People who read small print, sort stamps or solder at a table need a lighted magnifier stand. It holds a large lens over the work and leaves both hands free. When they are done it folds flat into a drawer, and folded it should also serve as a magnifier in the hand. A small part of the lens should be much stronger, for a hallmark or a component code.

The light runs on ordinary household cells, changed without tools, or on the adapter that the seller packs with it. The adapter must never charge the cells. The user sets the height and the angle of view by hand, and every setting must stay put. Work must be able to lie on the table itself, under the lens.

It is a cheap household article, used indoors, made at 100,000 a year by a plastics moulder. The moulder's presses cannot fill and cool a wall thicker than 6 mm. Assembly is by hand, with no time to adjust each piece by feel.

| Need | Target or limit |
|---|---|
| Clear view | at least 110 mm across |
| Magnification (1 + 250/f) | at least 1.6 times; strong area at least 4 times |
| Height of lens above the table, held level | adjustable from 100 to 230 mm |
| Folded size | within 350 x 220 x 35 mm |
| Mass with cells | 450 g at most |
| Light on one set of cells | at least 6 hours |
| Adapter | 4.8 V, 500 mA, plug 3.5 x 1.35 mm |
| Force at the lens's far rim to change its angle | 6 N at most |
| Steadiness | no tipping on a 5 degree slope, in any setting it can be left in |
| Careless push | 10 N down on the far rim, at the lowest angle, breaks nothing |

**Design reasoning**

### What the lens dictates

For 1.6 times, f must be under 417 mm. I choose faces of 620 and 205 mm radius in acrylic: 1/f = 0.49 x (1/620 + 1/205), so f is 314 mm and the power 1.8 times. Over a 128 mm view this lens is 16.6 mm thick and holds about 133 cm³, or 158 g. With its rings and lamp the head weighs about 225 g, and its centre lies 94.5 mm from its hinge. The moment there is 0.225 x 9.81 x 0.0945 = 0.21 N m. This top-heavy head governs hinges and base.

### Two links, so that the lens rises straight

The head hangs on a handle, the handle between two legs, the legs on the base. The links are nearly equal, 122 and 122.5 mm. If the legs lean back by half the angle that the handle folds forward, the head's hinge stays above the same spot. With the head level, the lens's rim stands 263 mm up when the links are all but straight. With the legs at 75 degrees it is at 16.5 + 244.5 cos 75 + 5.5 sin 75 + 2 = 87 mm.

For storage the legs swing half a turn round the handle's foot and the base lies round the head. The length is 11.5 + 122 + 94.5 + 80 = 308 mm.

| Choice | Alternative | Why it loses |
|---|---|---|
| Two links | one 230 mm post | leaned down to 100 mm, it carries the head 207 mm sideways |
| Horseshoe base | flat plate | lies under the work, and covers the lens when folded |
| Sprung hinge | plain tight screw | 174 N squeezes the head hinge's plastic by only about 0.014 mm; that much creep frees it |
| Lens in two shots | one 6 mm shot | 5 mm of curve over 110 mm gives f = 617 mm, 1.4 times |
| Two AA cells | two AAA, 1.1 Ah | about 5 hours |
| Step-up converter | resistors alone | a white LED needs about 2.8 V; half-used cells give less |

### Hinges that nobody has to adjust

Each side of each hinge has an M3 shoulder screw, three disc springs and a square nut. The screw is tightened to 0.4 N m, shoulder against nut, so the 8 mm shoulder sets the springs at 174 N. If the plastic is 0.15 mm thinner or thicker, they press with 141 or 204 N.

Flat plastic rings do the rubbing, and their mean radii grade the hinges: 6.9 mm at the base, 6.0 in the middle, 3.05 at the head. At a friction of 0.35, two sides give 0.35 x 174 x 2 x radius = 0.84, 0.73 and 0.37 N m. The springs' inner edges add about 0.1. Against these stand:

- Head: 0.21 N m.
- Middle: 0.54 N m, with handle and head level in one line.
- Base: about 0.53 N m, in the same pose.

At 141 N the hinges still give about 0.38, 0.67 and 0.76 N m, so all three hold if friction is as assumed. The middle one slips below a friction of about 0.27: worn and warm hinges must be tested, and its ring enlarged if they fall short.

### A lens thicker than the press allows

A core 6.0 mm thick is moulded first. A second shot lays about 5.3 mm over each side, and as both are acrylic they fuse. The strong spot is a 25 mm cap of 35 mm radius on the upper face: f is about 61 mm, or 5 times. Both faces lie within the 19 mm depth of the head, so they are not scratched when it is laid down.

The rim sits between the top ring and a white cone, the reflector. Ten 5 mm LEDs shine down through pockets in the cone, outside the view.

### Light from tired cells

On cells the converter holds the lamp at 4.2 V; the adapter's 4.8 V passes through it, less what the diodes drop. The program leaves out these small electronic parts, and the resistors and fuse too; they still need a place on the boards. Each LED has its own 160 ohm: (4.2 - 2.8)/160 = 8.7 mA. Ten take 0.37 W, about 0.45 W from the cells. The adapter's plug opens a contact in the socket and cuts the cells off; a diode blocks reversed polarity and a resettable fuse guards both supplies. Two leads cross the head hinge. They are clamped on both sides of it, and the 27 mm between bend round its axis.

### Base and handle

The horseshoe is 191 mm wide and hollow. Its ledge carries the folded head, and its open middle leaves the view free. Four hollow spurs, 6 mm high, carry the rear and front feet beyond it; folded, the rear ones lie beside the legs. There is no ballast, as the user also holds it in the hand.

The handle is a box of body and cover. It holds the cells side by side behind a door that a fingernail opens, the switch board and a slider for the thumb. A yoke carries the head. Its tang is clamped between body and cover by two 2.9 x 13 screws, since this joint takes 10 N x 0.1745 m = 1.75 N m from a push on the rim.

### Pieces and how they are made

| Piece | Material | Process | What it asks of the shape |
|---|---|---|---|
| Base | ABS | injection moulding | cored from below; a side core for each lug |
| Legs | ABS | moulded along the pivots | ribs inside, 0.6 of the 2 mm wall |
| Handle body, yoke, top ring | ABS | moulded, with slides | slides for pivot holes and rubbing faces |
| Cover, door, slider, lower ring, reflector | ABS | moulded, no slides | hooks and wells open to one mould half |
| Lens and core | acrylic | two shots, polished mould | flat rim; tabs to hold the core |
| Two boards | FR4 | etched, routed, soldered | plain outlines |
| Contacts | DC01 steel, nickel plated | progressive stamping | a pilot hole in each |
| Cell springs | spring steel, nickel plated | coiled | 3.5 to 5.8 N for cells 49.2 to 50.5 mm long |

Bought: 6 shoulder screws, 18 disc springs, 6 nuts, 12 thread-forming screws 2.2 x 9.5 and two 2.9 x 13, 6 rubber feet, LEDs, switch, socket and cells.

### Order of assembly

1. Lay the top ring face down. Add lens, LED board, lower ring and reflector, and drive the screws. Drop in two nuts and hinge the yoke on.
2. Drop two nuts into the handle body and hinge the legs on.
3. Fit contacts, slider and switch board, lay in the yoke with its head, then screw on the cover.
4. Stick the feet to the base and hinge the legs to it. Add cells and door.

### Check against the brief

| Target | Verdict |
|---|---|
| View 110 mm | met: 128 mm |
| 1.6 and 4 times | met: 1.8 and 5 |
| Height 100 to 230 mm | met: 87 to 263 mm |
| Folded size | met: 308 x 191 x 30 mm |
| 450 g | met as drawn: the solids add up to about 400 g. The coupling and the missing electronics must keep within the other 50 g |
| 6 hours | met by calculation: 2 x 2 Ah x 1.25 V x 0.8 / 0.45 W = 8.9 h; 7.3 h at the rated 0.55 W |
| Adapter | met: about 125 mA at most, of 500; its plug cuts off the cells |
| 6 N at the rim | met if friction is as assumed: (0.5 + 0.21)/0.1745 = 4.1 N, or 4.6 N with the springs at 204 N; to be tested. Lifting the rim takes more than the stand's weight, so the other hand must hold the handle or base |
| 5 degree slope | **missed** in some settings |
| 10 N push | to be tested; estimated 29 MPa in the yoke, against 42, with the handle held. Standing free, the lamp folds down first, as the middle hinge slips at about 4 N |
| Cheap article | not costed; moulds, bought parts and assembly time have yet to be priced |

In the normal pose the centre of mass is about 220 mm up, 79 mm ahead of the rear feet and 95 mm behind the front ones: 20 degrees backward, 23 forward. With the head in line with the upright handle, a step of folding, it is about 32 mm inside the rear feet and 260 mm up: 7 degrees. This pose sets the rear spurs. Feet under the horseshoe itself would leave only 7 mm, or 1.5 degrees, so the spurs put them 25 mm farther back: 260 x tan 5 degrees = 23 mm, less those 7, and 9 more because both are estimates.

From the normal pose it still falls on a level table if the legs alone lean back more than about 22 degrees. If the handle alone folds forward until it and the head are level in one line, the centre of mass is only about 5 mm inside the front feet and 124 mm up: 2 degrees. That is too little beside a hot soldering iron, so before release the legs must be coupled to the handle, always leaning back by half the angle that it folds forward. The front spurs are made for this, as coupled links no longer give way first: with feet under the horseshoe itself, the rim 45 mm ahead of them and the centre of mass 72 behind, a push of 3.9 x 72/45 = 6 N would tip the stand; with the feet 20 mm farther forward it takes 3.9 x 92/25 = 14 N. Every setting that remains has to be worked out again, and so have the mass and what the push on the rim does to the coupling. The model still lacks this coupling.

Other weak spots:

- The middle stop should begin to dent at about 20 N on the end of the legs, so it bears opening but not forcing. It must be made to reach farther across the leg.
- The folded left leg covers the socket, so the hand magnifier runs on cells only.
- The lamp is not proof against a 9 V adapter; the switch board needs overvoltage protection.
- The hinges' flat rubbing faces have no draft, and a few sections 4.5 to 5 mm thick may show sink marks. The first need the mouldmaker's agreement, the second more coring, before moulds are cut.

design.py (build123d, millimetres) builds the pieces and their assembly, and ends with product, the parts list, where each made piece names the folder of its shop programs. Its other words: bodies: what moves as one, the first standing still; joins: how the copies of a body hold; joints: a tree, each at 0 in the pose drawn; after: joints that move first; holds_by: the pair that keeps a setting, or hand, or load; lifted: off the floor for this move; stops: copies that meet at the end of a range; springs: their two ends; cables: drawn only; order: each copy with the way it comes from, and how far; show: about six seconds of the product at work; yearly: how many are made in a year; spec: the ratings, loads, sizes and flows of such a product; turn: leaves its place by turning. Part 1 of 2:

FILE: design.py
"""Folding LED magnifier on a horseshoe base: three friction hinges, ten LEDs, two AA cells or an adapter."""
from math import asin, atan, copysign, degrees, radians, sqrt, tan

from build123d import *


WALL, RIB, PLAY = 2, 1.2, 0.2
DRAFT, RIB_DRAFT = 1, 0.6

# Pivots: on each side an M3 shoulder screw (DIN 923) is drawn tight against a square nut, so that its shoulder sets three disc springs in series.
# They press with 174 N; 0.15 mm less or more of plastic gives 141 or 204 N.
PIN_D, PIN_L, THREAD_D, THREAD_L, PIVOT_HOLE, PIVOT_RECESS, PIVOT_FLOOR = 4, 8, 3, 4.5, 4.2, 10.4, 3
DISCS, DISC_D, DISC_T, DISC_H = 3, 10, 0.4, 0.5  # as fitted; free, a disc is 0.7 high
NUT_W, NUT_T, NUT_PLAY, TIP_SLOT = 5.5, 2.4, 0.1, 3.4
GRIP = PIN_L - DISCS * DISC_H
# Flat rubbing rings (outside, bore) grade the hinges: about 0.95, 0.85 and 0.5 N m, against at most 0.55, 0.55 and 0.2 of weight
LEAN_RING, FOLD_RING, TILT_RING = (15.6, 12), (14.6, 9.4), (8, PIVOT_HOLE)
# Thread-forming screws: 2.2 x 9.5 in the shells, 2.9 x 13 through body and yoke into the cover
SCREW_D, SCREW_L, PILOT, SCREW_HOLE, SCREW_RECESS, BOSS_D, WELL_D = 2.2, 9.5, 1.8, 2.6, 4.6, 5, 6.8
YOKE_SCREW_D, YOKE_SCREW_L, YOKE_PILOT, YOKE_HOLE, YOKE_BOSS_D, YOKE_RECESS, YOKE_WELL_D, YOKE_SEAT = 2.9, 13, 2.3, 3.2, 6, 6.1, 8.8, 7.8

# Base: origin in the middle of the horseshoe, on its underside
BASE_R, BASE_BORE, BASE_OFFSET, BASE_TIP_ANGLE, TIP_DRAFT = 95.5, 78.5, 6, 27.5, 4
SHOULDER_H, LEDGE_H, NEST_R, RIDGE_R = 5, 5.5, 80.8, 84
RIDGE_H, RIDGE_SLOPE, BRIDGE_H, BRIDGE_STEP = 11.5, 1.5, 6.5, 0.7
PIVOT_Y, PIVOT_Z, LUG_R, LUG_T, LUG_FLOOR = 94, 15.5, 8.5, 6.8, 3.3
BASE_RIB_PITCH, BASE_RIBS, LAND_Y, LAND_UP = 20, 5, 5.5, 3.2
FOOT_D, FOOT_H, FOOT_SEAT, SPUR_H = 6, 1.5, 0.5, 6
FEET = [(side * x, y) for side in (1, -1) for x, y in ((82.5, -50), (70, 59), (45, 124))]

# Legs: origin on the lower pivot, y along the leg, z from the ribbed face outward
LEG_L, LEG_R, LEG_T, LEG_X, LEG_EDGE = 122.5, 8.5, 7.5, 19, 2.8
TOE, FLARE, FLARE_Y, FLARE_END = PIVOT_Z - BRIDGE_H, 9.4, 16, 45
CROSSES, CROSS_PITCH, HUB_D = 7, 15.5, 11
LUG_X = LEG_X + LEG_T + PLAY
LEG_NUT_DEPTH = LUG_X + LUG_FLOOR - GRIP - LEG_X

# Handle: origin on the back face, y along the handle from the middle pivot, z toward the work
HANDLE_X, HANDLE_D, RIM, HANDLE_FOOT, HANDLE_TOP, FOLD_Z = 18.5, 23, 20.5, -9, 115, 13
BROW_Y, FACET_W, FACET_H, EAR_R = 110.5, 3, 1.5, 11.5
INSIDE_X, NUT_SEAT_X = HANDLE_X - WALL, LEG_X + PIVOT_FLOOR - GRIP
STOP_Y0, STOP_Y1, STOP_T, STOP_X = -8, -2.5, 3.5, 21
BOSS_H, WELL_FLOOR, LEDGE_Z = 11, 1.5, RIM - 1
COVER_SCREWS = [(0, -1.5), (10.5, 67.5), (-10.5, 67.5)]
BOARD_SCREWS = [(11, 81.5), (-11, 98.5)]
YOKE_SCREWS = [(12.5, 108), (-12.5, 108)]
# Bay for two IEC LR6 (AA) cells, 14.5 x 50.5 at most
CELL_D, CELL_L, CELL_X, CELL_Z, BAY_Y0, BAY_Y1, BAY_H, SADDLES = 14.3, 50.3, 7.5, 10, 4.3, 61.8, 14, (20, 46)
CONTACT_T, CONTACT_W, CONTACT_UP, TAB_W, TAB_UP, TAB_HOLE, TAB_HOLE_Y = 0.5, 11, 3.5, 3.8, 9, 1.5, 7
BUTTON_D, BUTTON_H, BRIDGE_HOLE, CONTACT_CORNER = 2.3, 0.8, 2, 0.8
SPRING_D, SPRING_WIRE, SPRING_FREE, SPRING_COILS = 5, 0.5, 8.5, 4
SPRING_L = BAY_Y1 - BAY_Y0 - 2 * CONTACT_T - BUTTON_H - CELL_L
DOOR_X, DOOR_Y0, DOOR_Y1, DOOR_T = 15, -4.5, 71.8, 1.6
LATCH_X, LATCH_GAP, NAIL_RECESS, NAIL_LIP, NAIL_LIP_X = 5, 1.8, 4.5, 0.8, 2
LATCH_Z, BARB, TONGUE_X, TONGUE_W, TONGUE_L, FINGER_X0, FINGER_X1 = 11, 1.2, 8, 5, 1.8, 4.2, 14
LATCH_Y, CATCH_Z, TONGUE_Z = DOOR_Y1 + LATCH_GAP + RIB, RIM - PLAY, LEDGE_Z - PLAY
BOARD_Y, BOARD_W, BOARD_L, BOARD_T = 90, 31.5, 26, 1.6
SLIDER_W, SLIDER_L, SLIDER_TRAVEL, OVERTRAVEL, SLIDER_PROUD, GRIP_PITCH, GRIPS = 12, 20, 2, 0.5, 1.2, 1.5, 9
SWITCH_L, SWITCH_W, SWITCH_H, KNOB_W, KNOB_H, SWITCH_PITCH, SWITCH_LUGS = 8.6, 4.4, 4.7, 2, 4, 2, 8.2
# Socket for a 3.5 x 1.35 DC plug
SOCKET_X, SOCKET_Y, SOCKET_L, SOCKET_W, SOCKET_H, SOCKET_PEGS = 10.7, -5, 9.3, 8, 5.2, (3.15, -1.85)
PLUG_HOLE, PLUG_RECESS = 4.6, 9
WIRE_D, WIRE_HOLE, WIRE_GRIP, WIRE_WAY, CLAMP_Y, CLAMP_X = 1, 0.7, 0.7, 4.8, 106, 4
CELL_PADS, LAMP_PADS = [(-2.5, -11.3), (2.5, -11.3)], [(-2, 10.5), (2, 10.5)]
TILT_Y, TILT_Z, CHEEK_X, CHEEK_W, CHEEK_UP, CHEEK_RISE = 122, 7.5, 11.8, 15, 9.8, 0.35
TANG_Y, TANG_T, GUSSET_X = 104, 3, 5.4

# Head: origin in the middle of its underside, hinge toward +y
TILT = 18
HEAD_R, SEAM, HEAD_H, BAND_BORE, APERTURE = 80, 10, 19, 77, 64.3
HINGE_Y = LEG_L + PIVOT_Y - TILT_Y  # folded, the head lies concentric in the horseshoe
NECK_X, NECK_Y, NECK_CHAMFER, KNUCKLE_R = 26, HINGE_Y - CHEEK_UP - PLAY, 2, 6.5
KNUCKLE_SEAT_X = CHEEK_X + PIVOT_FLOOR - GRIP
NECK_WEB, NECK_ROOF, NECK_SCREW_X, NECK_SCREW_Y = 3.2, 3.5, 20, 79.3
PAD_W, PAD_H, PAD_PROUD = 22, 5.5, 0.4
LEDS, LED_R, LED_PITCH, LED_HOLE, CONE_Z0, CONE_Z1, CONE_T = 10, 71, 2.54, 0.9, 0.4, 8.8, 1.5
SKIRT_T, LIP_PLAY, LIP_H = 1.7, 0.45, 1.5
REFLECTOR_R, CUP_TOP = BAND_BORE - 0.35, SEAM - 1.7
GATE_FLAT_Y = REFLECTOR_R - 0.4
HEAD_SCREWS, SCREW_R, HEAD_SEAT, TAB_T = 5, 73, SEAM - 3, 1.6
NECK_SCREWS = [(side * NECK_SCREW_X, NECK_SCREW_Y) for side in (1, -1)]
RING_R0, RING_R1, RING_T, RING_PADS = 66.5, 76.4, 1, [(-9, 73.5), (9, 73.5)]
# Lens: f about 310 mm, 1.8 x; through the spot about 62 mm, 5 x. Its upper face is the flatter one, so that the rings guard both.
LENS_R, OPTIC_R, UPPER_CURVE, LOWER_CURVE, LENS_RIM, LENS_Z = 69, 64, 620, 205, 3, SEAM + 2
CORE_R, CORE_RIM, CORE_UPPER, CORE_LOWER, CORE_TAB_W = 65, 1, -2200, 350, 8
SPOT_D, SPOT_CURVE, SPOT_Y, KEY_Y, KEY_X, KEY_L = 25, 35, 50, 67.5, 8, 4
LED_ANGLES = [360 / LEDS * (k + 0.5) for k in range(LEDS)]
SCREW_ANGLES = [360 / HEAD_SCREWS * (k + 0.5) for k in range(HEAD_SCREWS)]

ADD, CUT, KEEP = Mode.ADD, Mode.SUBTRACT, Mode.INTERSECT
ON_FLOOR = (Align.CENTER, Align.CENTER, Align.MIN)


def lean(height, angle=DRAFT):
    return height * tan(radians(angle))


def sag(curve, r):
    return curve - copysign(sqrt(curve**2 - r**2), curve)


def round_head(r, angles, z=0):
    """Places on a circle of radius r, at angles counted from the hinge."""
    return [Rot(0, 0, a) * Pos(0, r, z) for a in angles]


def outline(*corners):
    """A face through corners (u, v); (u, v, r) rounds that corner."""
    face = Face(Wire.make_polygon([c[:2] for c in corners]))
    for u, v, r in (c for c in corners if len(c) == 3):
        face = face.fillet_2d(r, [face.vertices().sort_by_distance((u, v, 0))[0]])
    return face if face.normal_at().Z > 0 else -face


def turn(face, mode=ADD, y=0):
    """Revolves a section (r, z) about an upright axis."""
    revolve(Pos(0, y) * (Plane.XZ * face), Axis((0, y, 0), (0, 0, 1)), mode=mode)


def across(face, x0, x1, mode=ADD):
    """Extrudes a side view (y, z) from x0 to x1."""
    extrude(Plane.YZ.offset(x0) * face, x1 - x0, dir=(1, 0, 0), mode=mode)


def block(x0, x1, y0, y1, z0, z1, draft=0, mode=ADD):
    """A box that has these sizes at z0 and narrows toward z1."""
    start = Plane(((x0 + x1) / 2, (y0 + y1) / 2, z0), (1, 0, 0), (0, 0, z1 - z0))
    extrude(Face.make_rect(abs(x1 - x0), abs(y1 - y0), start), abs(z1 - z0), taper=draft, mode=mode)


def post(d, z0, z1, draft=0, mode=ADD):
    """A round boss or hole at each current place: d at z0, narrowing toward z1."""
    start, h = Plane((0, 0, z0), (1, 0, 0), (0, 0, z1 - z0)), abs(z1 - z0)
    add(Solid.make_cone(d / 2, d / 2 - lean(h, draft), h, start) if draft else Solid.make_cylinder(d / 2, h, start), mode=mode)


def cross_pin(d, x0, x1, y, z, mode=CUT):
    """A hole or pad along x."""
    add(Solid.make_cylinder(d / 2, abs(x1 - x0), Plane((x0, y, z), z_dir=(x1 - x0, 0, 0))), mode=mode)


def nut_slot(side, seat_x, y, z, mouth, tip_x, tip_z):
    """A pivot hole on the axis (y, z), and a slot from the depth mouth in whose bottom the square nut lies; a narrower one, to tip_z, clears the screw's tip."""
    half, grow = (NUT_W + NUT_PLAY) / 2, lean(abs(mouth - z), RIB_DRAFT)
    block(side * (seat_x + grow), side * (seat_x - NUT_T - NUT_PLAY - grow), y - half - grow, y + half + grow, mouth, z + copysign(half, z - mouth), RIB_DRAFT, CUT)
    block(side * (seat_x - NUT_PLAY), side * tip_x, y - TIP_SLOT / 2, y + TIP_SLOT / 2, tip_z, mouth, -RIB_DRAFT, CUT)
    cross_pin(PIVOT_HOLE, side * (seat_x - 1), side * (seat_x + GRIP - PIVOT_FLOOR), y, z)


def nest(inset, top=14.5):
    """The room for the folded head inside the horseshoe, as a section."""
    return outline((0, 0), (BASE_BORE + inset, 0), (BASE_BORE + inset + 0.1, LEDGE_H - inset, 0.8),
                   (NEST_R + inset, LEDGE_H - inset + 0.8, 0.8), (NEST_R + inset + 0.2, top), (0, top))


def horseshoe(inset, height, slope):
    """The arms, or the room in them: a cove about a centre set back from the nest, under a top that falls toward the tips."""
    top, r = 14.5, BASE_R - inset
    with BuildSketch() as outer:
        with BuildLine():
            Polyline((RIDGE_R - inset, top - inset / 4), (0, top - inset / 4), (0, 0), (r, 0), (r - 0.2, SHOULDER_H - inset))
            SagittaArc((r - 0.2, SHOULDER_H - inset), (RIDGE_R - inset, top - inset / 4), 2.2)
        make_face()
        fillet(outer.vertices().sort_by_distance((r, SHOULDER_H, 0))[0], 1.5 - inset / 2)
    with BuildPart() as arms:
        turn(outer.face(), y=BASE_OFFSET)
        block(-LUG_X - LUG_T + inset, LUG_X + LUG_T - inset, 60, PIVOT_Y + TOE - inset, 0, BRIDGE_H - inset, DRAFT)
        turn(nest(inset, top), CUT)
        split(bisect_by=Plane((0, 0, height), (1, 0, 0)).rotated((slope, 0, 0)), keep=Keep.BOTTOM)
        reach, back = 1.3 * BASE_R, 1 + 1.2 * inset
        tip = back - lean(reach, BASE_TIP_ANGLE)
        extrude(Pos(0, 0, top) * -outline((0, back), (reach, tip), (0, -2 * reach), (-reach, tip)), top, taper=TIP_DRAFT, mode=CUT)
    return arms.part


def spurs(inset=0):
    """Four spurs that carry the rear and front feet beyond the horseshoe, or the room in them; their roots lie inside the arms."""
    height = SPUR_H - inset
    with BuildPart() as part:
        for side in (1, -1):
            block(side * (37.5 + inset), side * (52.5 - inset), 76, 131.5 - inset, 0, height, DRAFT)
            block(side * (75 + inset), side * (90 - inset), -57.5 + inset, -4 - inset, 0, height, DRAFT)
        post(2 * (NEST_R + 1.2 + inset), -1, SPUR_H + 1, mode=CUT)  # clear of the folded head
        fillet(part.edges().filter_by(lambda e: 1 < e.center().Z < height - 1 and not -50 < e.center().Y < 125), 4 - inset)
    return part.part


def make_base():
    with BuildPart() as room:
        add(horseshoe(WALL, RIDGE_H - 3, RIDGE_SLOPE + 0.7))
        add(spurs(WALL))
        block(-LUG_X - WALL, LUG_X + WALL, 60, 110, BRIDGE_H - WALL, 20, -RIB_DRAFT, CUT)
        rib = Solid.extrude_taper(Face.make_rect(RIB + 0.2, 40, Plane((0, BASE_R - 8, 12), (1, 0, 0), (0, 0, -1))), (0, 0, -12), RIB_DRAFT)
        add([Rot(0, 0, k * BASE_RIB_PITCH) * rib for k in range(-BASE_RIBS, BASE_RIBS + 1) if abs(k) != 1], mode=CUT)
        block(-LUG_X - WALL, LUG_X + WALL, PIVOT_Y - LEG_R, PIVOT_Y - LEG_R + WALL, BRIDGE_H, 0, RIB_DRAFT, CUT)  # rib under the legs' toes
        with Locations(*FEET):
            post(FOOT_D + 1, 12, FOOT_SEAT, DRAFT, CUT)
    with BuildPart() as step:  # the ledge steps back between the lugs
        turn(nest(BRIDGE_STEP))
        block(-LUG_X + 0.1, LUG_X - 0.1, 60, 110, BRIDGE_H, 0, RIB_DRAFT, KEEP)
    web = RIDGE_H + 0.7
    with BuildPart() as lugs:
        across(outline((NEST_R - 2, 0), (PIVOT_Y + TOE - 0.3, 0), (PIVOT_Y + LUG_R, PIVOT_Z), (PIVOT_Y - LUG_R, PIVOT_Z), (PIVOT_Y - LUG_R - 0.1, web), (NEST_R - 1.8, web)), LUG_X, LUG_X + LUG_T)
        cross_pin(2 * LUG_R, LUG_X, LUG_X + LUG_T, PIVOT_Y, PIVOT_Z, ADD)
        block(LUG_X - 1, LUG_X + LUG_T - 0.1, 60, 110, 0, 30, RIB_DRAFT, KEEP)
        fillet(lugs.faces().sort_by(Axis.X)[-1].edges().filter_by(lambda e: e.center().Z > 1 and e.center().Y > PIVOT_Y - 1), 1.2)
        mirror(about=Plane.YZ)
    with BuildPart() as base:
        add(horseshoe(0, RIDGE_H, RIDGE_SLOPE))
        tips = base.faces().sort_by(Axis.Y)[:2].edges().filter_by(lambda e: e.center().Z > 1 and abs(e.center().X) > BASE_BORE - 5.5)
        fillet({*tips, *base.faces().sort_by(Axis.Z)[-1].edges()}, 1.1)
        add(lugs.part)
        add(spurs())
        block(-LUG_X - PLAY, LUG_X + PLAY, 60, 110, BRIDGE_H, 30, -RIB_DRAFT, CUT)
        add([room.part, step.part], mode=CUT)
        for side in (1, -1):
            block(side * (LUG_X + WALL), side * (LUG_X + LUG_T - WALL - 0.3), NEST_R + 1, PIVOT_Y + TOE - 2.5, 0, 10, DRAFT, CUT)
            cross_pin(PIVOT_RECESS + 2 * WALL, side * (LUG_X + 1), side * (LUG_X + LUG_T - 1), PIVOT_Y, PIVOT_Z, ADD)  # a full wall under the springs' recess
            for way in (1, -1):  # the leg's ring rubs on two flat lands
                block(side * LUG_X, side * (LUG_X + 1), PIVOT_Y + way * LAND_Y, PIVOT_Y + way * LEAN_RING[0] / 2, BRIDGE_H - 0.5, PIVOT_Z + LAND_UP)
            cross_pin(PIVOT_HOLE, side * LUG_X, side * (LUG_X + LUG_T), PIVOT_Y, PIVOT_Z)
            cross_pin(PIVOT_RECESS, side * (LUG_X + LUG_FLOOR), side * (LUG_X + LUG_T), PIVOT_Y, PIVOT_Z)
        with Locations(*FEET):
            post(FOOT_D + PLAY, 0, FOOT_SEAT, DRAFT, CUT)
            post(3, FOOT_SEAT, 3.6, DRAFT, CUT)
    return base.part


def make_right_leg():
    with BuildSketch() as shape:  # the square toe stops the leg upright, the flare stops it lying flat
        add(outline((-LEG_R, -TOE), (LEG_R - 0.4, -TOE, LEG_R), (FLARE, FLARE_Y, 60), (LEG_R, FLARE_END, 200), (LEG_R, LEG_L), (-LEG_R, LEG_L)))
        with Locations((0, LEG_L)):
            Circle(LEG_R)
    with BuildSketch() as pockets:
        add(shape.sketch)
        offset(amount=-WALL)
        Circle(HUB_D / 2, mode=CUT)
        Rectangle(2 * LEG_R, 2 * RIB, mode=CUT)
        with Locations((0, LEG_L)):
            Circle(FOLD_RING[0] / 2 + PLAY, mode=CUT)
        slant = degrees(atan(CROSS_PITCH / (2 * (LEG_R - WALL))))
        with Locations((0, LEG_L / 2)), GridLocations(0, CROSS_PITCH, 1, CROSSES):
            for way in (1, -1):
                Rectangle(2 * CROSS_PITCH, RIB, rotation=way * slant, mode=CUT)
    with BuildPart() as leg:
        extrude(shape.sketch, LEG_T, taper=DRAFT)
        fillet(leg.edges().group_by(Axis.Z)[-1], LEG_EDGE)
        post(LEAN_RING[0], LEG_T - LEG_EDGE, LEG_T + PLAY, DRAFT)
        post(LEAN_RING[1], LEG_T + PLAY, LEG_T, mode=CUT)
        extrude([f for f in pockets.faces() if f.area > 8], LEG_T - WALL, taper=RIB_DRAFT, mode=CUT)
        with Locations((0, 0), (0, LEG_L)):
            post(PIVOT_HOLE, 0, LEG_T, mode=CUT)
        with Locations((0, LEG_L)):
            post(PIVOT_RECESS, LEG_T, PIVOT_FLOOR, DRAFT, CUT)
        half = NUT_W / 2 + NUT_PLAY
        block(-half, half, -half, half, 0, LEG_NUT_DEPTH, RIB_DRAFT, CUT)
    return leg.part


def make_left_leg():
    return mirror(make_right_leg(), Plane.XY)


def brow(z):
    """Where the slanted top of the handle lies at depth z."""
    return BROW_Y + (HANDLE_TOP - BROW_Y) * (HANDLE_D - z) / (HANDLE_D - CHEEK_W - PLAY)

def make_handle_body():
    with BuildPart() as body:
        block(-HANDLE_X, HANDLE_X, HANDLE_FOOT, HANDLE_TOP + 1, RIM, 0, DRAFT)
        fillet(body.edges().group_by(Axis.Z)[0].sort_by(Axis.Y)[:3], WALL)
        block(-INSIDE_X, INSIDE_X, HANDLE_FOOT + WALL, HANDLE_TOP + 5, RIM, WALL, DRAFT, CUT)
        fillet(body.faces().filter_by(Plane.XY).sort_by(Axis.Z)[1].edges().sort_by(Axis.Y)[:3], 0.7)
        across(outline((brow(RIM), RIM), (HANDLE_TOP, CHEEK_W + PLAY), (HANDLE_TOP, 0), (HANDLE_TOP + 2, 0), (HANDLE_TOP + 2, RIM)), -HANDLE_X, HANDLE_X, CUT)
        # Cell bay: two end walls with slots for the contacts, and two saddles
        for y, way, slots in ((BAY_Y0, 1, [(0, 2 * CELL_X + CONTACT_W)]), (BAY_Y1, -1, [(CELL_X, CONTACT_W), (-CELL_X, CONTACT_W)])):
            block(-INSIDE_X - 1, INSIDE_X + 1, y - way * 1.5, y + way * (CONTACT_T + PLAY + RIB), WALL, BAY_H, RIB_DRAFT)
            for x, w in slots:
                grow = lean(BAY_H - WALL, RIB_DRAFT)
                block(x - w / 2 - PLAY, x + w / 2 + PLAY, y - way * grow, y + way * (CONTACT_T + PLAY + grow), BAY_H, WALL, RIB_DRAFT, CUT)
                block(x - w / 2 + 1, x + w / 2 - 1, y + way * 0.3, y + way * 3, BAY_H, WALL, RIB_DRAFT, CUT)
        for y in SADDLES:
            with BuildSketch(Plane.XZ.offset(-y)):
                add(outline((-INSIDE_X - 1, WALL), (INSIDE_X + 1, WALL), (INSIDE_X + 1, WALL + 3), (-INSIDE_X - 1, WALL + 3)))
                with Locations((CELL_X, CELL_Z), (-CELL_X, CELL_Z)):
                    Circle(CELL_D / 2 + 0.1, mode=CUT)
            extrude(amount=RIB / 2, both=True)
        with BuildSketch(Plane.YZ, mode=Mode.PRIVATE) as ear:
            with Locations((0, FOLD_Z)):
                Circle(EAR_R)
            add(outline((-EAR_R, 0), (HANDLE_FOOT + 1, 0), (HANDLE_FOOT + 1, RIM), (-EAR_R, RIM)), mode=KEEP)
        for side in (1, -1):
            extrude(Pos(side * (INSIDE_X + PLAY)) * ear.sketch, WALL - 0.5, dir=(side, 0, 0))
            # Rubbing ring, the stop that meets the leg when it is straight, and a box for the pivot nut
            cross_pin(FOLD_RING[0], side * (HANDLE_X - 1), side * LEG_X, 0, FOLD_Z, ADD)
            cross_pin(FOLD_RING[1], side * HANDLE_X, side * LEG_X, 0, FOLD_Z)
            stop = FOLD_Z - LEG_R
            across(outline((STOP_Y0, stop - STOP_T, 1), (STOP_Y1, stop - STOP_T, 1), (STOP_Y1, stop, 0.5), (STOP_Y0, stop, 0.3)), *sorted((side * (HANDLE_X - 1.5), side * STOP_X)))
            box_x, box_z = NUT_SEAT_X - NUT_T - 1.5, FOLD_Z + NUT_W / 2 + 0.5
            block(side * box_x, side * (INSIDE_X + 1), -BAY_Y0, BAY_Y0 - 0.1, WALL, box_z, RIB_DRAFT)
            nut_slot(side, NUT_SEAT_X, 0, FOLD_Z, box_z, box_x - 1, WALL)
        # Screw bosses, and wells for the yoke's screws, which carry the head and are webbed to the side walls
        with Locations(*COVER_SCREWS, *BOARD_SCREWS):
            post(BOSS_D + 0.2, WALL, BOSS_H, RIB_DRAFT)
            post(PILOT, BOSS_H, WALL, RIB_DRAFT, CUT)
        for x, y in YOKE_SCREWS:
            block(x, copysign(INSIDE_X + 1, x), y - YOKE_RECESS / 2, y + YOKE_RECESS / 2, WALL, BOSS_H, RIB_DRAFT)
        with Locations(*YOKE_SCREWS):
            post(YOKE_WELL_D, WALL, BOSS_H, RIB_DRAFT)
            post(YOKE_RECESS, 0, YOKE_SEAT, RIB_DRAFT, CUT)
            post(YOKE_HOLE, YOKE_SEAT, BOSS_H, mode=CUT)
        # The yoke's tang clamps the lamp leads in the notch of this rib
        block(-CLAMP_X, CLAMP_X, CLAMP_Y - 0.75, CLAMP_Y + 0.75, WALL, BOSS_H, RIB_DRAFT)
        block(-WIRE_D - 0.3, WIRE_D + 0.3, CLAMP_Y - 1, CLAMP_Y + 1, BOSS_H, BOSS_H - WIRE_GRIP, mode=CUT)
        # Slot for the slider and hole for the plug
        with BuildSketch():
            with Locations((0, BOARD_Y)):
                SlotOverall(SLIDER_L + SLIDER_TRAVEL + 2 * OVERTRAVEL, SLIDER_W + 2 * PLAY, rotation=90)
        extrude(amount=WALL, mode=CUT)
        cross_pin(PLUG_HOLE, -INSIDE_X + 1, -HANDLE_X, BOARD_Y + SOCKET_Y, BOSS_H - SOCKET_H / 2)
        cross_pin(PLUG_RECESS, -HANDLE_X + 0.8, -HANDLE_X, BOARD_Y + SOCKET_Y, BOSS_H - SOCKET_H / 2)
    return body.part


def make_handle_cover():
    lip_x, lip_z, door_z = INSIDE_X - 0.15, CHEEK_W + PLAY, HANDLE_D - DOOR_T
    with BuildPart() as cover:
        across(outline((HANDLE_FOOT, RIM), (HANDLE_FOOT + 0.05, HANDLE_D, 1.8), (BROW_Y, HANDLE_D), (brow(RIM), RIM)), -HANDLE_X, HANDLE_X)
        with BuildSketch(Plane.XZ):
            add(outline((HANDLE_X + 0.01, HANDLE_D - FACET_H), (HANDLE_X + 0.01, HANDLE_D), (HANDLE_X - FACET_W, HANDLE_D)))
            mirror(about=Plane.YZ)
        extrude(amount=HANDLE_TOP, both=True, mode=CUT)
        across(outline((brow(RIM), RIM), (brow(lip_z), lip_z), (brow(lip_z) - WALL, lip_z), (brow(RIM) - WALL, RIM)), -lip_x + 0.1, lip_x - 0.1)
        # Ledges under the door, locating lips, screw wells and bosses
        block(-lip_x, lip_x, HANDLE_FOOT + WALL + PLAY, BAY_Y0 + 1, RIM, LEDGE_Z)
        block(-lip_x, lip_x, BAY_Y1 - 1, DOOR_Y1 + 1.7, RIM, LEDGE_Z)
        for side in (1, -1):
            block(side * lip_x, side * (lip_x - RIB), DOOR_Y1, TANG_Y, RIM, LEDGE_Z)
        with Locations(*COVER_SCREWS):
            post(WELL_D + 0.6, RIM, BOSS_H, DRAFT)
            post(SCREW_RECESS + 0.3, HANDLE_D, BOSS_H + WELL_FLOOR, DRAFT, CUT)
            post(SCREW_HOLE, BOSS_H, RIM, mode=CUT)
        for x, y in YOKE_SCREWS:
            across(outline((y, RIM), (y, lip_z), (brow(lip_z) - 1, lip_z), (brow(RIM) - 1, RIM)), x - RIB / 2, x + RIB / 2)
        with Locations(*YOKE_SCREWS):
            post(YOKE_BOSS_D, RIM, BOSS_H + TANG_T, RIB_DRAFT)
            post(YOKE_PILOT, BOSS_H + TANG_T, YOKE_SEAT + YOKE_SCREW_L + 0.6, RIB_DRAFT, CUT)
        block(-DOOR_X - PLAY, DOOR_X + PLAY, DOOR_Y0 - PLAY, DOOR_Y1 + PLAY, door_z, HANDLE_D, mode=CUT)
        block(-DOOR_X - PLAY, DOOR_X + PLAY, BAY_Y0 + 1, BAY_Y1 - 1, LEDGE_Z, door_z, mode=CUT)
        for side in (1, -1):  # room for the door's tongues, and for a fingertip at the end of each cell
            block(side * FINGER_X0, side * FINGER_X1, DOOR_Y0 - PLAY, BAY_Y0 + 1, LEDGE_Z, door_z, mode=CUT)
        block(-LATCH_X - 0.3, LATCH_X + 0.3, DOOR_Y1 - RIB - 0.7, LATCH_Y + PLAY, LEDGE_Z, HANDLE_D, mode=CUT)
        extrude(Pos(0, 0, HANDLE_D) * outline((-LATCH_X - 0.3, LATCH_Y), (LATCH_X + 0.3, LATCH_Y), (LATCH_X + 0.3, LATCH_Y + NAIL_RECESS, 1.5),
                                              (-LATCH_X - 0.3, LATCH_Y + NAIL_RECESS, 1.5)), -RIB, mode=CUT)
    return cover.part


def make_battery_door():
    under, catch, y0, y1 = HANDLE_D - DOOR_T, CATCH_Z, DOOR_Y1, DOOR_Y1 + LATCH_GAP
    with BuildPart() as door:
        block(-DOOR_X, DOOR_X, DOOR_Y0, DOOR_Y1, under, HANDLE_D)
        # U-shaped spring latch: a nail lifts it by the lip at its tip, and a barb on each side catches under the cover
        across(outline((y0 - RIB, HANDLE_D), (y0 - RIB, under), (y0 - RIB + 0.15, LATCH_Z, 1.7), (LATCH_Y - 0.4, LATCH_Z, 1.7), (LATCH_Y, catch), (LATCH_Y, HANDLE_D), (y1, HANDLE_D),
                       (y1 - 0.35, LATCH_Z + RIB, 0.6), (y0 + 0.15, LATCH_Z + RIB, 0.6), (y0, HANDLE_D)), -LATCH_X, LATCH_X)
        across(outline((y1 + 0.5, HANDLE_D), (LATCH_Y + NAIL_LIP, HANDLE_D), (LATCH_Y + NAIL_LIP, HANDLE_D - 0.6), (y1 + 0.5, HANDLE_D - 1.1)), -NAIL_LIP_X, NAIL_LIP_X)
        barb = outline((y1 + 0.5, catch - 4), (LATCH_Y + BARB, catch - 0.4), (LATCH_Y + BARB, catch), (y1 + 0.5, catch))
        across(barb, NAIL_LIP_X, LATCH_X)
        across(barb, -LATCH_X, -NAIL_LIP_X)
        # Tongues at the foot, and ribs that keep the cells down
        top = TONGUE_Z
        tongue = outline((DOOR_Y0, under), (DOOR_Y0, top), (DOOR_Y0 - TONGUE_L, top), (DOOR_Y0 - TONGUE_L, top - RIB), (DOOR_Y0 + 1.4, top - RIB, 0.8), (DOOR_Y0 + 1.5, under))
        for side in (1, -1):
            across(tongue, side * (TONGUE_X - TONGUE_W / 2), side * (TONGUE_X + TONGUE_W / 2))
            block(side * CELL_X - RIB / 2, side * CELL_X + RIB / 2, BAY_Y0 + 7, BAY_Y1 - 7, under, CELL_Z + CELL_D / 2 + 0.25, RIB_DRAFT)
    return door.part


def make_yoke():
    back, half, out, bar = WALL + PLAY, INSIDE_X - 0.4, HANDLE_X - PLAY, HANDLE_TOP - WALL
    top = TILT_Y + CHEEK_UP  # it rises toward the back, where the neck lands when the head is in line with the handle
    side_view = outline((HANDLE_TOP, 0), (top + CHEEK_RISE, 0, 0.8), (top - CHEEK_RISE, CHEEK_W, CHEEK_W / 2), (HANDLE_TOP, CHEEK_W))
    with BuildPart() as cheek:
        for z in (0, CHEEK_W):
            block(CHEEK_X + PLAY, out, HANDLE_TOP, top + 1, TILT_Z, z, RIB_DRAFT)
        across(side_view, CHEEK_X - 1, out + 1, KEEP)
        cross_pin(TILT_RING[0], CHEEK_X, CHEEK_X + 1, TILT_Y, TILT_Z, ADD)
        cross_pin(TILT_RING[1], CHEEK_X, out, TILT_Y, TILT_Z)
        y0, y1, z0, z1 = TILT_Y - PIVOT_RECESS / 2, top - 3, TILT_Z - PIVOT_RECESS / 2, TILT_Z + PIVOT_RECESS / 2
        recess = outline((y0, z0, 5), (y1, z0, 3), (y1, z1, 5), (y0, z1, 5))
        extrude(Plane.YZ.offset(out) * -recess, out - CHEEK_X - PIVOT_FLOOR, taper=DRAFT, mode=CUT)  # the cheek is cored from outside
    with BuildPart() as gussets:
        for side in (1, -1):
            block(side * GUSSET_X, side * (GUSSET_X + WALL), TANG_Y, HANDLE_TOP, BOSS_H, back, RIB_DRAFT)
        across(outline((bar + 0.5, back + 0.5), (bar + 0.5, BOSS_H), (TANG_Y + 1, BOSS_H)), -half, half, KEEP)
    with BuildPart() as yoke:
        # Crossbar and tang inside the handle
        for z in (back, CHEEK_W):
            block(-half, half, bar, HANDLE_TOP + 0.3, TILT_Z, z, RIB_DRAFT)
        block(-half + 0.3, half - 0.3, TANG_Y, bar + 1, BOSS_H, BOSS_H + TANG_T)
        block(-WIRE_WAY / 2, WIRE_WAY / 2, bar - 1, HANDLE_TOP + 1, back, BOSS_H, DRAFT, CUT)  # the leads pass freely, level with the pivot
        with Locations(*YOKE_SCREWS):
            post(YOKE_HOLE, BOSS_H, BOSS_H + TANG_T, mode=CUT)
        add([gussets.part, cheek.part, cheek.part.mirror(Plane.YZ)])
    return yoke.part


def make_slider():
    flange, hub = WALL + 0.1, BOSS_H - SWITCH_H - 0.3
    with BuildPart() as slider:
        with BuildSketch(Plane.XY.offset(flange)):
            SlotOverall(SLIDER_L + 2 * SLIDER_TRAVEL + 2, SLIDER_W + 3, rotation=90)
        extrude(amount=RIB)
        with BuildSketch(-Plane.XY.offset(flange)):
            SlotOverall(SLIDER_L, SLIDER_W, rotation=90)
        extrude(amount=flange + SLIDER_PROUD, taper=DRAFT)
        fillet(slider.edges().group_by(Axis.Z)[0], 0.8)
        for k in range(GRIPS):
            y, z = (k - (GRIPS - 1) / 2) * GRIP_PITCH, -SLIDER_PROUD
            across(outline((y - 0.5, z - 0.1), (y + 0.5, z - 0.1), (y, z + 0.35)), -SLIDER_W, SLIDER_W, CUT)
        with BuildSketch(-Plane.XY.offset(flange + RIB)):
            SlotOverall(SLIDER_L - 3, SLIDER_W - 3, rotation=90)
        extrude(amount=2.8, taper=DRAFT, mode=CUT)
        block(-2.4, 2.4, -2.4, 2.4, 0, hub, DRAFT)
        fork = KNOB_W / 2 + 0.15
        block(-fork, fork, -fork, fork, hub, 0.5, RIB_DRAFT, CUT)
    return slider.part


def make_top_ring():
    ceiling, seat, inner = HEAD_H - WALL, LENS_Z + LENS_RIM, HEAD_R - SKIRT_T
    with BuildPart() as pads:
        with BuildSketch(Plane.XZ.offset(-inner + 0.5)):
            add(outline((-PAD_W / 2, SEAM), (PAD_W / 2, SEAM), (PAD_W / 2 - 1, SEAM + PAD_H, 5), (-PAD_W / 2 + 1, SEAM + PAD_H, 5)))
        extrude(amount=-2 * WALL)
        post(2 * (HEAD_R + PAD_PROUD), SEAM, HEAD_H, DRAFT, KEEP)
    with BuildPart() as neck:
        block(-NECK_X, NECK_X, LENS_R + 2, NECK_Y, SEAM, HEAD_H + 0.6, DRAFT)
        fillet(neck.edges().group_by(Axis.Z)[-1].filter_by(Axis.Y, tolerance=1), 1.5)
        across(outline((NECK_Y - 1, SEAM), (HINGE_Y, SEAM), (HINGE_Y + 1.5, SEAM + KNUCKLE_R - 0.2), (NECK_Y - 1, HEAD_H)), -CHEEK_X, CHEEK_X)
        cross_pin(2 * KNUCKLE_R, -CHEEK_X, CHEEK_X, HINGE_Y, SEAM, ADD)
    with BuildPart() as neck_room:
        for side in (1, -1):
            for x0, x1 in ((CHEEK_X, NECK_SCREW_X - SCREW_D), (NECK_SCREW_X + SCREW_D, NECK_X - WALL)):
                block(side * x0, side * x1, LENS_R, NECK_Y - WALL, SEAM, ceiling, DRAFT)
        post(2 * HEAD_R, ceiling, SEAM, DRAFT, CUT)
    with BuildPart() as ring:
        turn(outline((APERTURE, seat), (APERTURE + WALL, seat), (inner, SEAM), (HEAD_R, SEAM), (HEAD_R - 0.2, HEAD_H, 3), (APERTURE + 2.5, HEAD_H, 2), (APERTURE + 0.1, seat + 1.8)))
        add(neck.part)
        add([Rot(0, 0, a) * pads.part for a in LED_ANGLES[1:-1]])
        # Hollow, bosses, lens ribs, wire way and nut slots
        turn(outline((APERTURE + WALL - 0.1, SEAM), (inner, SEAM), (inner - 0.15, ceiling, 1), (APERTURE + WALL, ceiling, 0.5)), CUT)
        add(neck_room.part, mode=CUT)
        way, under, roof = WIRE_WAY / 2, SEAM - KNUCKLE_R, HEAD_H - NECK_ROOF
        for side in (1, -1):
            block(side * (way + NECK_WEB), side * (CHEEK_X - NECK_WEB), HEAD_R, HINGE_Y - NUT_W / 2 - WALL, under, roof, DRAFT, CUT)
            nut_slot(side, KNUCKLE_SEAT_X, HINGE_Y, SEAM, under, 0, SEAM + TIP_SLOT / 2)
        block(-way, way, inner - 1, NECK_Y - WALL, SEAM, roof, DRAFT, CUT)
        y0, y1, z = NECK_Y - WALL, NECK_Y, SEAM + WIRE_GRIP  # the lower ring clamps the leads under this rounded bar
        across(outline((y0 - 1, SEAM), (y1 + 1, SEAM), (y1 + 1, z + 1), (y1 + 0.1, z + 1), (y1 + 0.1, z, 0.9), (y0 - 0.1, z, 0.9), (y0 - 0.1, z + 1), (y0 - 1, z + 1)), -way + 0.3, way - 0.3, CUT)
        for y, z in ((HINGE_Y - 4, roof), (HINGE_Y + 3, SEAM + 3.5), (HINGE_Y + KNUCKLE_R + 1, SEAM)):
            block(-way, way, NECK_Y, y, under, z, DRAFT, CUT)
        rib = Solid.extrude_taper(Face.make_rect(RIB, inner + 1 - LENS_R - PLAY, Plane((0, (inner + 1 + LENS_R + PLAY) / 2, ceiling), (1, 0, 0), (0, 0, -1))), (0, 0, LENS_Z - ceiling), DRAFT)
        add([Rot(0, 0, a) * rib for a in SCREW_ANGLES])
        for side in (1, -1):
            block(side * KEY_X, side * (KEY_X + TAB_T), KEY_Y + PLAY, KEY_Y + KEY_L, ceiling, LENS_Z + 1, DRAFT)
        with Locations(*round_head(SCREW_R, SCREW_ANGLES)):
            post(BOSS_D + 0.2, ceiling, SEAM + RING_T, DRAFT)
        with Locations(*round_head(SCREW_R, SCREW_ANGLES), *[Pos(p) for p in NECK_SCREWS]):
            post(PILOT, SEAM, ceiling + 0.4, RIB_DRAFT, CUT)
    return ring.part


def make_lower_ring():
    lip, bore = HEAD_R - SKIRT_T - LIP_PLAY, BAND_BORE - 0.2
    with BuildPart() as neck:
        block(-NECK_X, NECK_X, LENS_R, NECK_Y, SEAM, 0, DRAFT)
        chamfer(neck.edges().group_by(Axis.Z)[0].sort_by(Axis.Y)[-1], NECK_CHAMFER)
        post(2 * BAND_BORE + 1, 0, SEAM, mode=CUT)
    with BuildPart() as neck_room:
        half = NECK_SCREW_X - SCREW_RECESS / 2 - RIB
        block(-half, half, LENS_R, NECK_Y - WALL, SEAM, WALL, DRAFT)
        post(2 * (HEAD_R + lean(SEAM)), 0, SEAM, DRAFT, CUT)
    with BuildPart() as ring:
        turn(outline((BAND_BORE, 0), (HEAD_R - 0.25, 0, 1.8), (HEAD_R, SEAM), (lip, SEAM), (lip, SEAM + LIP_H), (bore, SEAM + LIP_H), (bore, SEAM)))
        add(neck.part)
        add(neck_room.part, mode=CUT)
        # Lugs between reflector and LED board
        lug = outline((-3.5, SCREW_R - 3, 2), (3.5, SCREW_R - 3, 2), (3.5, BAND_BORE + 1), (-3.5, BAND_BORE + 1))
        extrude([Rot(0, 0, a) * Pos(0, 0, SEAM - TAB_T) * lug for a in SCREW_ANGLES], TAB_T)
        with Locations(*round_head(SCREW_R, SCREW_ANGLES)):
            post(SCREW_HOLE, SEAM - TAB_T, SEAM, mode=CUT)
        mouth = outline((NECK_Y - WALL, SEAM), (NECK_Y + 1, SEAM + 1), (NECK_Y + 1, SEAM - 2), (NECK_Y - 0.1, SEAM - 2), (NECK_Y - 0.05, SEAM, 1.2))
        across(mouth, -WIRE_WAY / 2, WIRE_WAY / 2, CUT)  # the leads leave over a rounded edge
        # Two screws draw the neck shut on the leads and carry the down stop
        with Locations(*NECK_SCREWS):
            post(SCREW_RECESS + 0.1, 0, HEAD_SEAT, RIB_DRAFT, CUT)
            post(SCREW_HOLE, HEAD_SEAT, SEAM, mode=CUT)
    return ring.part


def make_reflector():
    front = [(REFLECTOR_R - 0.8, CONE_Z0), (APERTURE + 0.1, CONE_Z1, 1), (APERTURE, LENS_Z)]
    with BuildPart() as reflector:
        turn(outline(*front, (APERTURE + CONE_T, LENS_Z), (APERTURE + CONE_T + 0.1, CONE_Z1 + 0.9), (REFLECTOR_R, CONE_Z0 + 1.4), (REFLECTOR_R, CONE_Z0)))
        with Locations(*round_head(LED_R, LED_ANGLES)):
            post(11, CONE_Z0 + 1.4, CUP_TOP, 12)
        with Locations(*round_head(SCREW_R, SCREW_ANGLES)):
            post(WELL_D + 0.2, CONE_Z0 + 1.4, SEAM - TAB_T, RIB_DRAFT)
        turn(outline(*front, (0, LENS_Z), (0, CONE_Z0)), CUT)
        with Locations(*round_head(LED_R, LED_ANGLES)):
            post(9, CONE_Z0, CUP_TOP - 1, 14, CUT)
            post(5.4, CONE_Z0, CUP_TOP, mode=CUT)
        with Locations(*round_head(SCREW_R, SCREW_ANGLES)):
            post(SCREW_RECESS + 0.1, CONE_Z0, HEAD_SEAT, RIB_DRAFT, CUT)
            post(SCREW_HOLE, HEAD_SEAT, SEAM, mode=CUT)
        block(-REFLECTOR_R, REFLECTOR_R, GATE_FLAT_Y, BAND_BORE, 0, SEAM, mode=CUT)  # a flat keeps the gate's vestige clear of the lower ring
    return reflector.part

def optic(r, rim, upper, lower):
    """Two spherical faces over the aperture (a negative radius is hollow), and a flat rim out to r."""
    half = rim / 2
    top, bottom = half + sag(upper, OPTIC_R), -half - sag(lower, OPTIC_R)
    with BuildPart() as disc:
        with BuildSketch(Plane.XZ):
            with BuildLine():
                Polyline((OPTIC_R, -half), (r, -half), (r, half), (OPTIC_R, half))
                RadiusArc((OPTIC_R, half), (0, top), -upper)
                RadiusArc((OPTIC_R, -half), (0, bottom), lower)
                Line((0, top), (0, bottom))
            make_face()
        revolve()
    return disc.part


def make_lens_core():  # the press moulds 6 mm at most, so the lens's middle layer is shot first and both faces are fused over it
    with BuildPart() as core:
        add(optic(CORE_R, CORE_RIM, CORE_UPPER, CORE_LOWER))
        with Locations(*round_head(LENS_R, SCREW_ANGLES)):  # the second mould grips these tabs
            Box(CORE_TAB_W, 2 * (LENS_R - OPTIC_R - 0.5), LENS_RIM)
        post(2 * LENS_R, -HEAD_H, HEAD_H, mode=KEEP)
    return core.part


def make_lens():
    with BuildPart() as spot:  # a cap that stands out of the upper face
        Sphere(SPOT_CURVE, align=(Align.CENTER, Align.CENTER, Align.MAX))
        split(bisect_by=Plane.XY.offset(-sag(SPOT_CURVE, SPOT_D / 2 + 1)))
    top, rise = LENS_RIM / 2 + sag(UPPER_CURVE, OPTIC_R), sag(SPOT_CURVE, SPOT_D / 2) - sag(UPPER_CURVE, SPOT_D / 2)
    with BuildPart() as lens:
        add(optic(LENS_R, LENS_RIM, UPPER_CURVE, LOWER_CURVE))
        add(Pos(0, 0, top - UPPER_CURVE) * Rot(-degrees(asin(SPOT_Y / UPPER_CURVE)), 0, 0) * Pos(0, 0, UPPER_CURVE + rise) * spot.part)
        block(-LENS_R, LENS_R, KEY_Y, LENS_R + 1, -LENS_RIM, LENS_RIM, mode=CUT)  # flat for the key and the gate
        add(make_lens_core(), mode=CUT)
    return lens.part


def make_led_board():
    with BuildPart() as board:
        with BuildSketch():
            Circle(RING_R1)
            Circle(RING_R0, mode=CUT)
            with Locations(*round_head(SCREW_R, SCREW_ANGLES)):
                Circle(SCREW_HOLE / 2, mode=CUT)
            with Locations(*round_head(LED_R, LED_ANGLES)), GridLocations(LED_PITCH, 0, 2, 1):
                Circle(LED_HOLE / 2, mode=CUT)
            with Locations(*RING_PADS):
                Circle(WIRE_HOLE / 2, mode=CUT)
        extrude(amount=RING_T)
    return board.part


def make_switch_board():
    with BuildPart() as board:
        with BuildSketch():
            RectangleRounded(BOARD_W, BOARD_L, 1)
            with Locations(*[(-x, y - BOARD_Y) for x, y in BOARD_SCREWS]):
                Circle(SCREW_HOLE / 2, mode=CUT)
            with Locations(*CELL_PADS, *LAMP_PADS):
                Circle(WIRE_HOLE / 2, mode=CUT)
            with GridLocations(0, SWITCH_PITCH, 1, 3):
                Circle(0.4, mode=CUT)
            with GridLocations(0, SWITCH_LUGS, 1, 2):
                Circle(0.75, mode=CUT)
            with Locations(*[(SOCKET_X + x, SOCKET_Y) for x in SOCKET_PEGS]):
                Circle(0.5, mode=CUT)
        extrude(amount=BOARD_T)
    return board.part


CONTACT_SHAPE, BRIDGE_SHAPE = (
    [(-x, WALL - CELL_Z, CONTACT_CORNER), (x, WALL - CELL_Z, CONTACT_CORNER), (x, CONTACT_UP, CONTACT_CORNER), (TAB_W / 2, CONTACT_UP, 0.5),
     (TAB_W / 2, TAB_UP, CONTACT_CORNER), (-TAB_W / 2, TAB_UP, CONTACT_CORNER), (-TAB_W / 2, CONTACT_UP, 0.5), (-x, CONTACT_UP, CONTACT_CORNER)]
    for x in (CONTACT_W / 2, CELL_X + CONTACT_W / 2))  # the cover holds each plate down by its tab


def contact_plate(shape, buttons, hole, hole_y):
    with BuildPart() as plate:
        extrude(outline(*shape), CONTACT_T)
        with Locations(*buttons):
            post(BUTTON_D + 2 * BUTTON_H, CONTACT_T, CONTACT_T + BUTTON_H, 45)
            post(BUTTON_D + 2 * BUTTON_H, 0, BUTTON_H, 45, CUT)
        with Locations((0, hole_y)):
            post(hole, 0, CONTACT_T, mode=CUT)
    return plate.part


def make_cell_contact():
    return contact_plate(CONTACT_SHAPE, [(0, 0)], TAB_HOLE, TAB_HOLE_Y)


def make_bridge_contact():
    return contact_plate(BRIDGE_SHAPE, [(CELL_X, 0), (-CELL_X, 0)], BRIDGE_HOLE, 0)


def make_cell_spring():
    with BuildPart() as spring:
        post(SPRING_D, 0, SPRING_L)
        post(SPRING_D - 2 * SPRING_WIRE, 0, SPRING_L, mode=CUT)
    return spring.part


# Bought parts
def turned(*section):
    with BuildPart() as part:
        turn(outline(*section))
    return part.part


def pan_screw(d, length, head_d, head_h, point, shoulder=None):
    neck = [(d / 2, -shoulder[1]), (shoulder[0] / 2, -shoulder[1]), (shoulder[0] / 2, 0)] if shoulder else [(d / 2, 0)]
    with BuildPart() as screw:
        turn(outline((0, -length), (point[0] / 2, -length), (d / 2, point[1] - length), *neck, (head_d / 2, 0), (head_d / 2, head_h, head_h * 0.55), (0, head_h)))
        w, l = 0.06 * head_d, 0.25 * head_d
        block(-w, w, -l, l, head_h, head_h * 0.4, mode=CUT)
        block(-l, l, -w, w, head_h, head_h * 0.4, mode=CUT)
    return screw.part


def make_pivot_nut():
    with BuildPart() as nut:
        Box(NUT_W, NUT_W, NUT_T, align=ON_FLOOR)
        post(THREAD_D, 0, NUT_T, mode=CUT)
    return nut.part


def make_led():
    with BuildPart() as led:
        turn(outline((0, 0), (2.9, 0), (2.9, 1), (2.5, 1), (2.5, 8.6, 2.4), (0, 8.6)))
        with GridLocations(LED_PITCH, 0, 2, 1):
            post(0.5, 0, -4)
    return led.part


def make_switch():
    with BuildPart() as switch:
        Box(SWITCH_W, SWITCH_L, SWITCH_H, align=ON_FLOOR)
        block(-KNOB_W / 2 - 0.1, KNOB_W / 2 + 0.1, -(KNOB_W + SLIDER_TRAVEL) / 2, (KNOB_W + SLIDER_TRAVEL) / 2, SWITCH_H, SWITCH_H - 1.5, mode=CUT)
        with Locations(*[(0, y) for y in (-SWITCH_PITCH, 0, SWITCH_PITCH)]):
            post(0.6, 0, -3)
        with GridLocations(0, SWITCH_LUGS, 1, 2):
            post(1.2, 0.5, -3)
    return switch.part


def make_socket():
    with BuildPart() as socket:
        Box(SOCKET_L, SOCKET_W, SOCKET_H, align=ON_FLOOR)
        cross_pin(3.9, SOCKET_L / 2, -SOCKET_L / 2 + 1, 0, SOCKET_H / 2)
        cross_pin(1.3, SOCKET_L / 2 - 1, -SOCKET_L / 2, 0, SOCKET_H / 2, ADD)
        with Locations(*[(x, 0) for x in SOCKET_PEGS]):
            post(0.9, 0, -1)
    return socket.part


# Where things stand
LIFT = FOOT_H - FOOT_SEAT
LEAN_AT = Vector(0, PIVOT_Y, LIFT + PIVOT_Z)
FOLD_AT = LEAN_AT + (0, 0, LEG_L)
HANDLE = Pos(FOLD_AT + (0, FOLD_Z, 0)) * Rot(90, 0, 0)
TILT_AT = (HANDLE * Pos(0, TILT_Y, TILT_Z)).position
HEAD = Pos(TILT_AT) * Rot(-TILT, 0, 0) * Pos(0, -HINGE_Y, -SEAM)
LENS = HEAD * Pos(0, 0, LENS_Z + LENS_RIM / 2)
RING = HEAD * Pos(0, 0, SEAM + RING_T) * Rot(0, 180, 0)
BOARD = HANDLE * Pos(0, BOARD_Y, BOSS_H + BOARD_T) * Rot(0, 180, 0)
# Each pivot: its axis, the x of the springs' seat, and how far its nut is turned
PIVOTS = [(LEAN_AT, LUG_X + LUG_FLOOR, 0), (FOLD_AT, LEG_X + PIVOT_FLOOR, 0), (TILT_AT, CHEEK_X + PIVOT_FLOOR, -TILT)]
SEATS = [Pos(at) * Rot(spin, 0, 0) * Rot(0, side * 90, 0) * Pos(0, 0, x) for at, x, spin in PIVOTS for side in (1, -1)]


def in_bay(x, y, way):
    """A place on a cell's axis; its z points up (1) or down (-1) the handle, its y toward the door."""
    return HANDLE * Plane((x, y, CELL_Z), (-way, 0, 0), (0, way, 0)).location


if __name__ == "__main__":
    pivot_screw = pan_screw(THREAD_D, PIN_L + THREAD_L, 7, 1.8, (2.3, 0.36), (PIN_D, PIN_L))
    shell_screw, yoke_screw = pan_screw(SCREW_D, SCREW_L, 4.2, 1.8, (0.4, 1.8)), pan_screw(YOKE_SCREW_D, YOKE_SCREW_L, 5.5, 2.4, (0.6, 2.3))
    nut, led, cone = make_pivot_nut(), make_led(), DISC_H / 2 - DISC_T
    disc = turned((PIVOT_HOLE / 2, cone), (DISC_D / 2, -DISC_H / 2), (DISC_D / 2, -cone), (PIVOT_HOLE / 2, DISC_H / 2))
    cell = turned((0, 0), (CELL_D / 2, 0, 0.4), (CELL_D / 2, CELL_L - 1.2, 0.4), (2.55, CELL_L - 1.2), (2.55, CELL_L), (0, CELL_L))
    foot = turned((0, 0), (FOOT_D / 2, 0), (FOOT_D / 2 - 0.5, -FOOT_H), (0, -FOOT_H))
    contact, spring = make_cell_contact(), make_cell_spring()
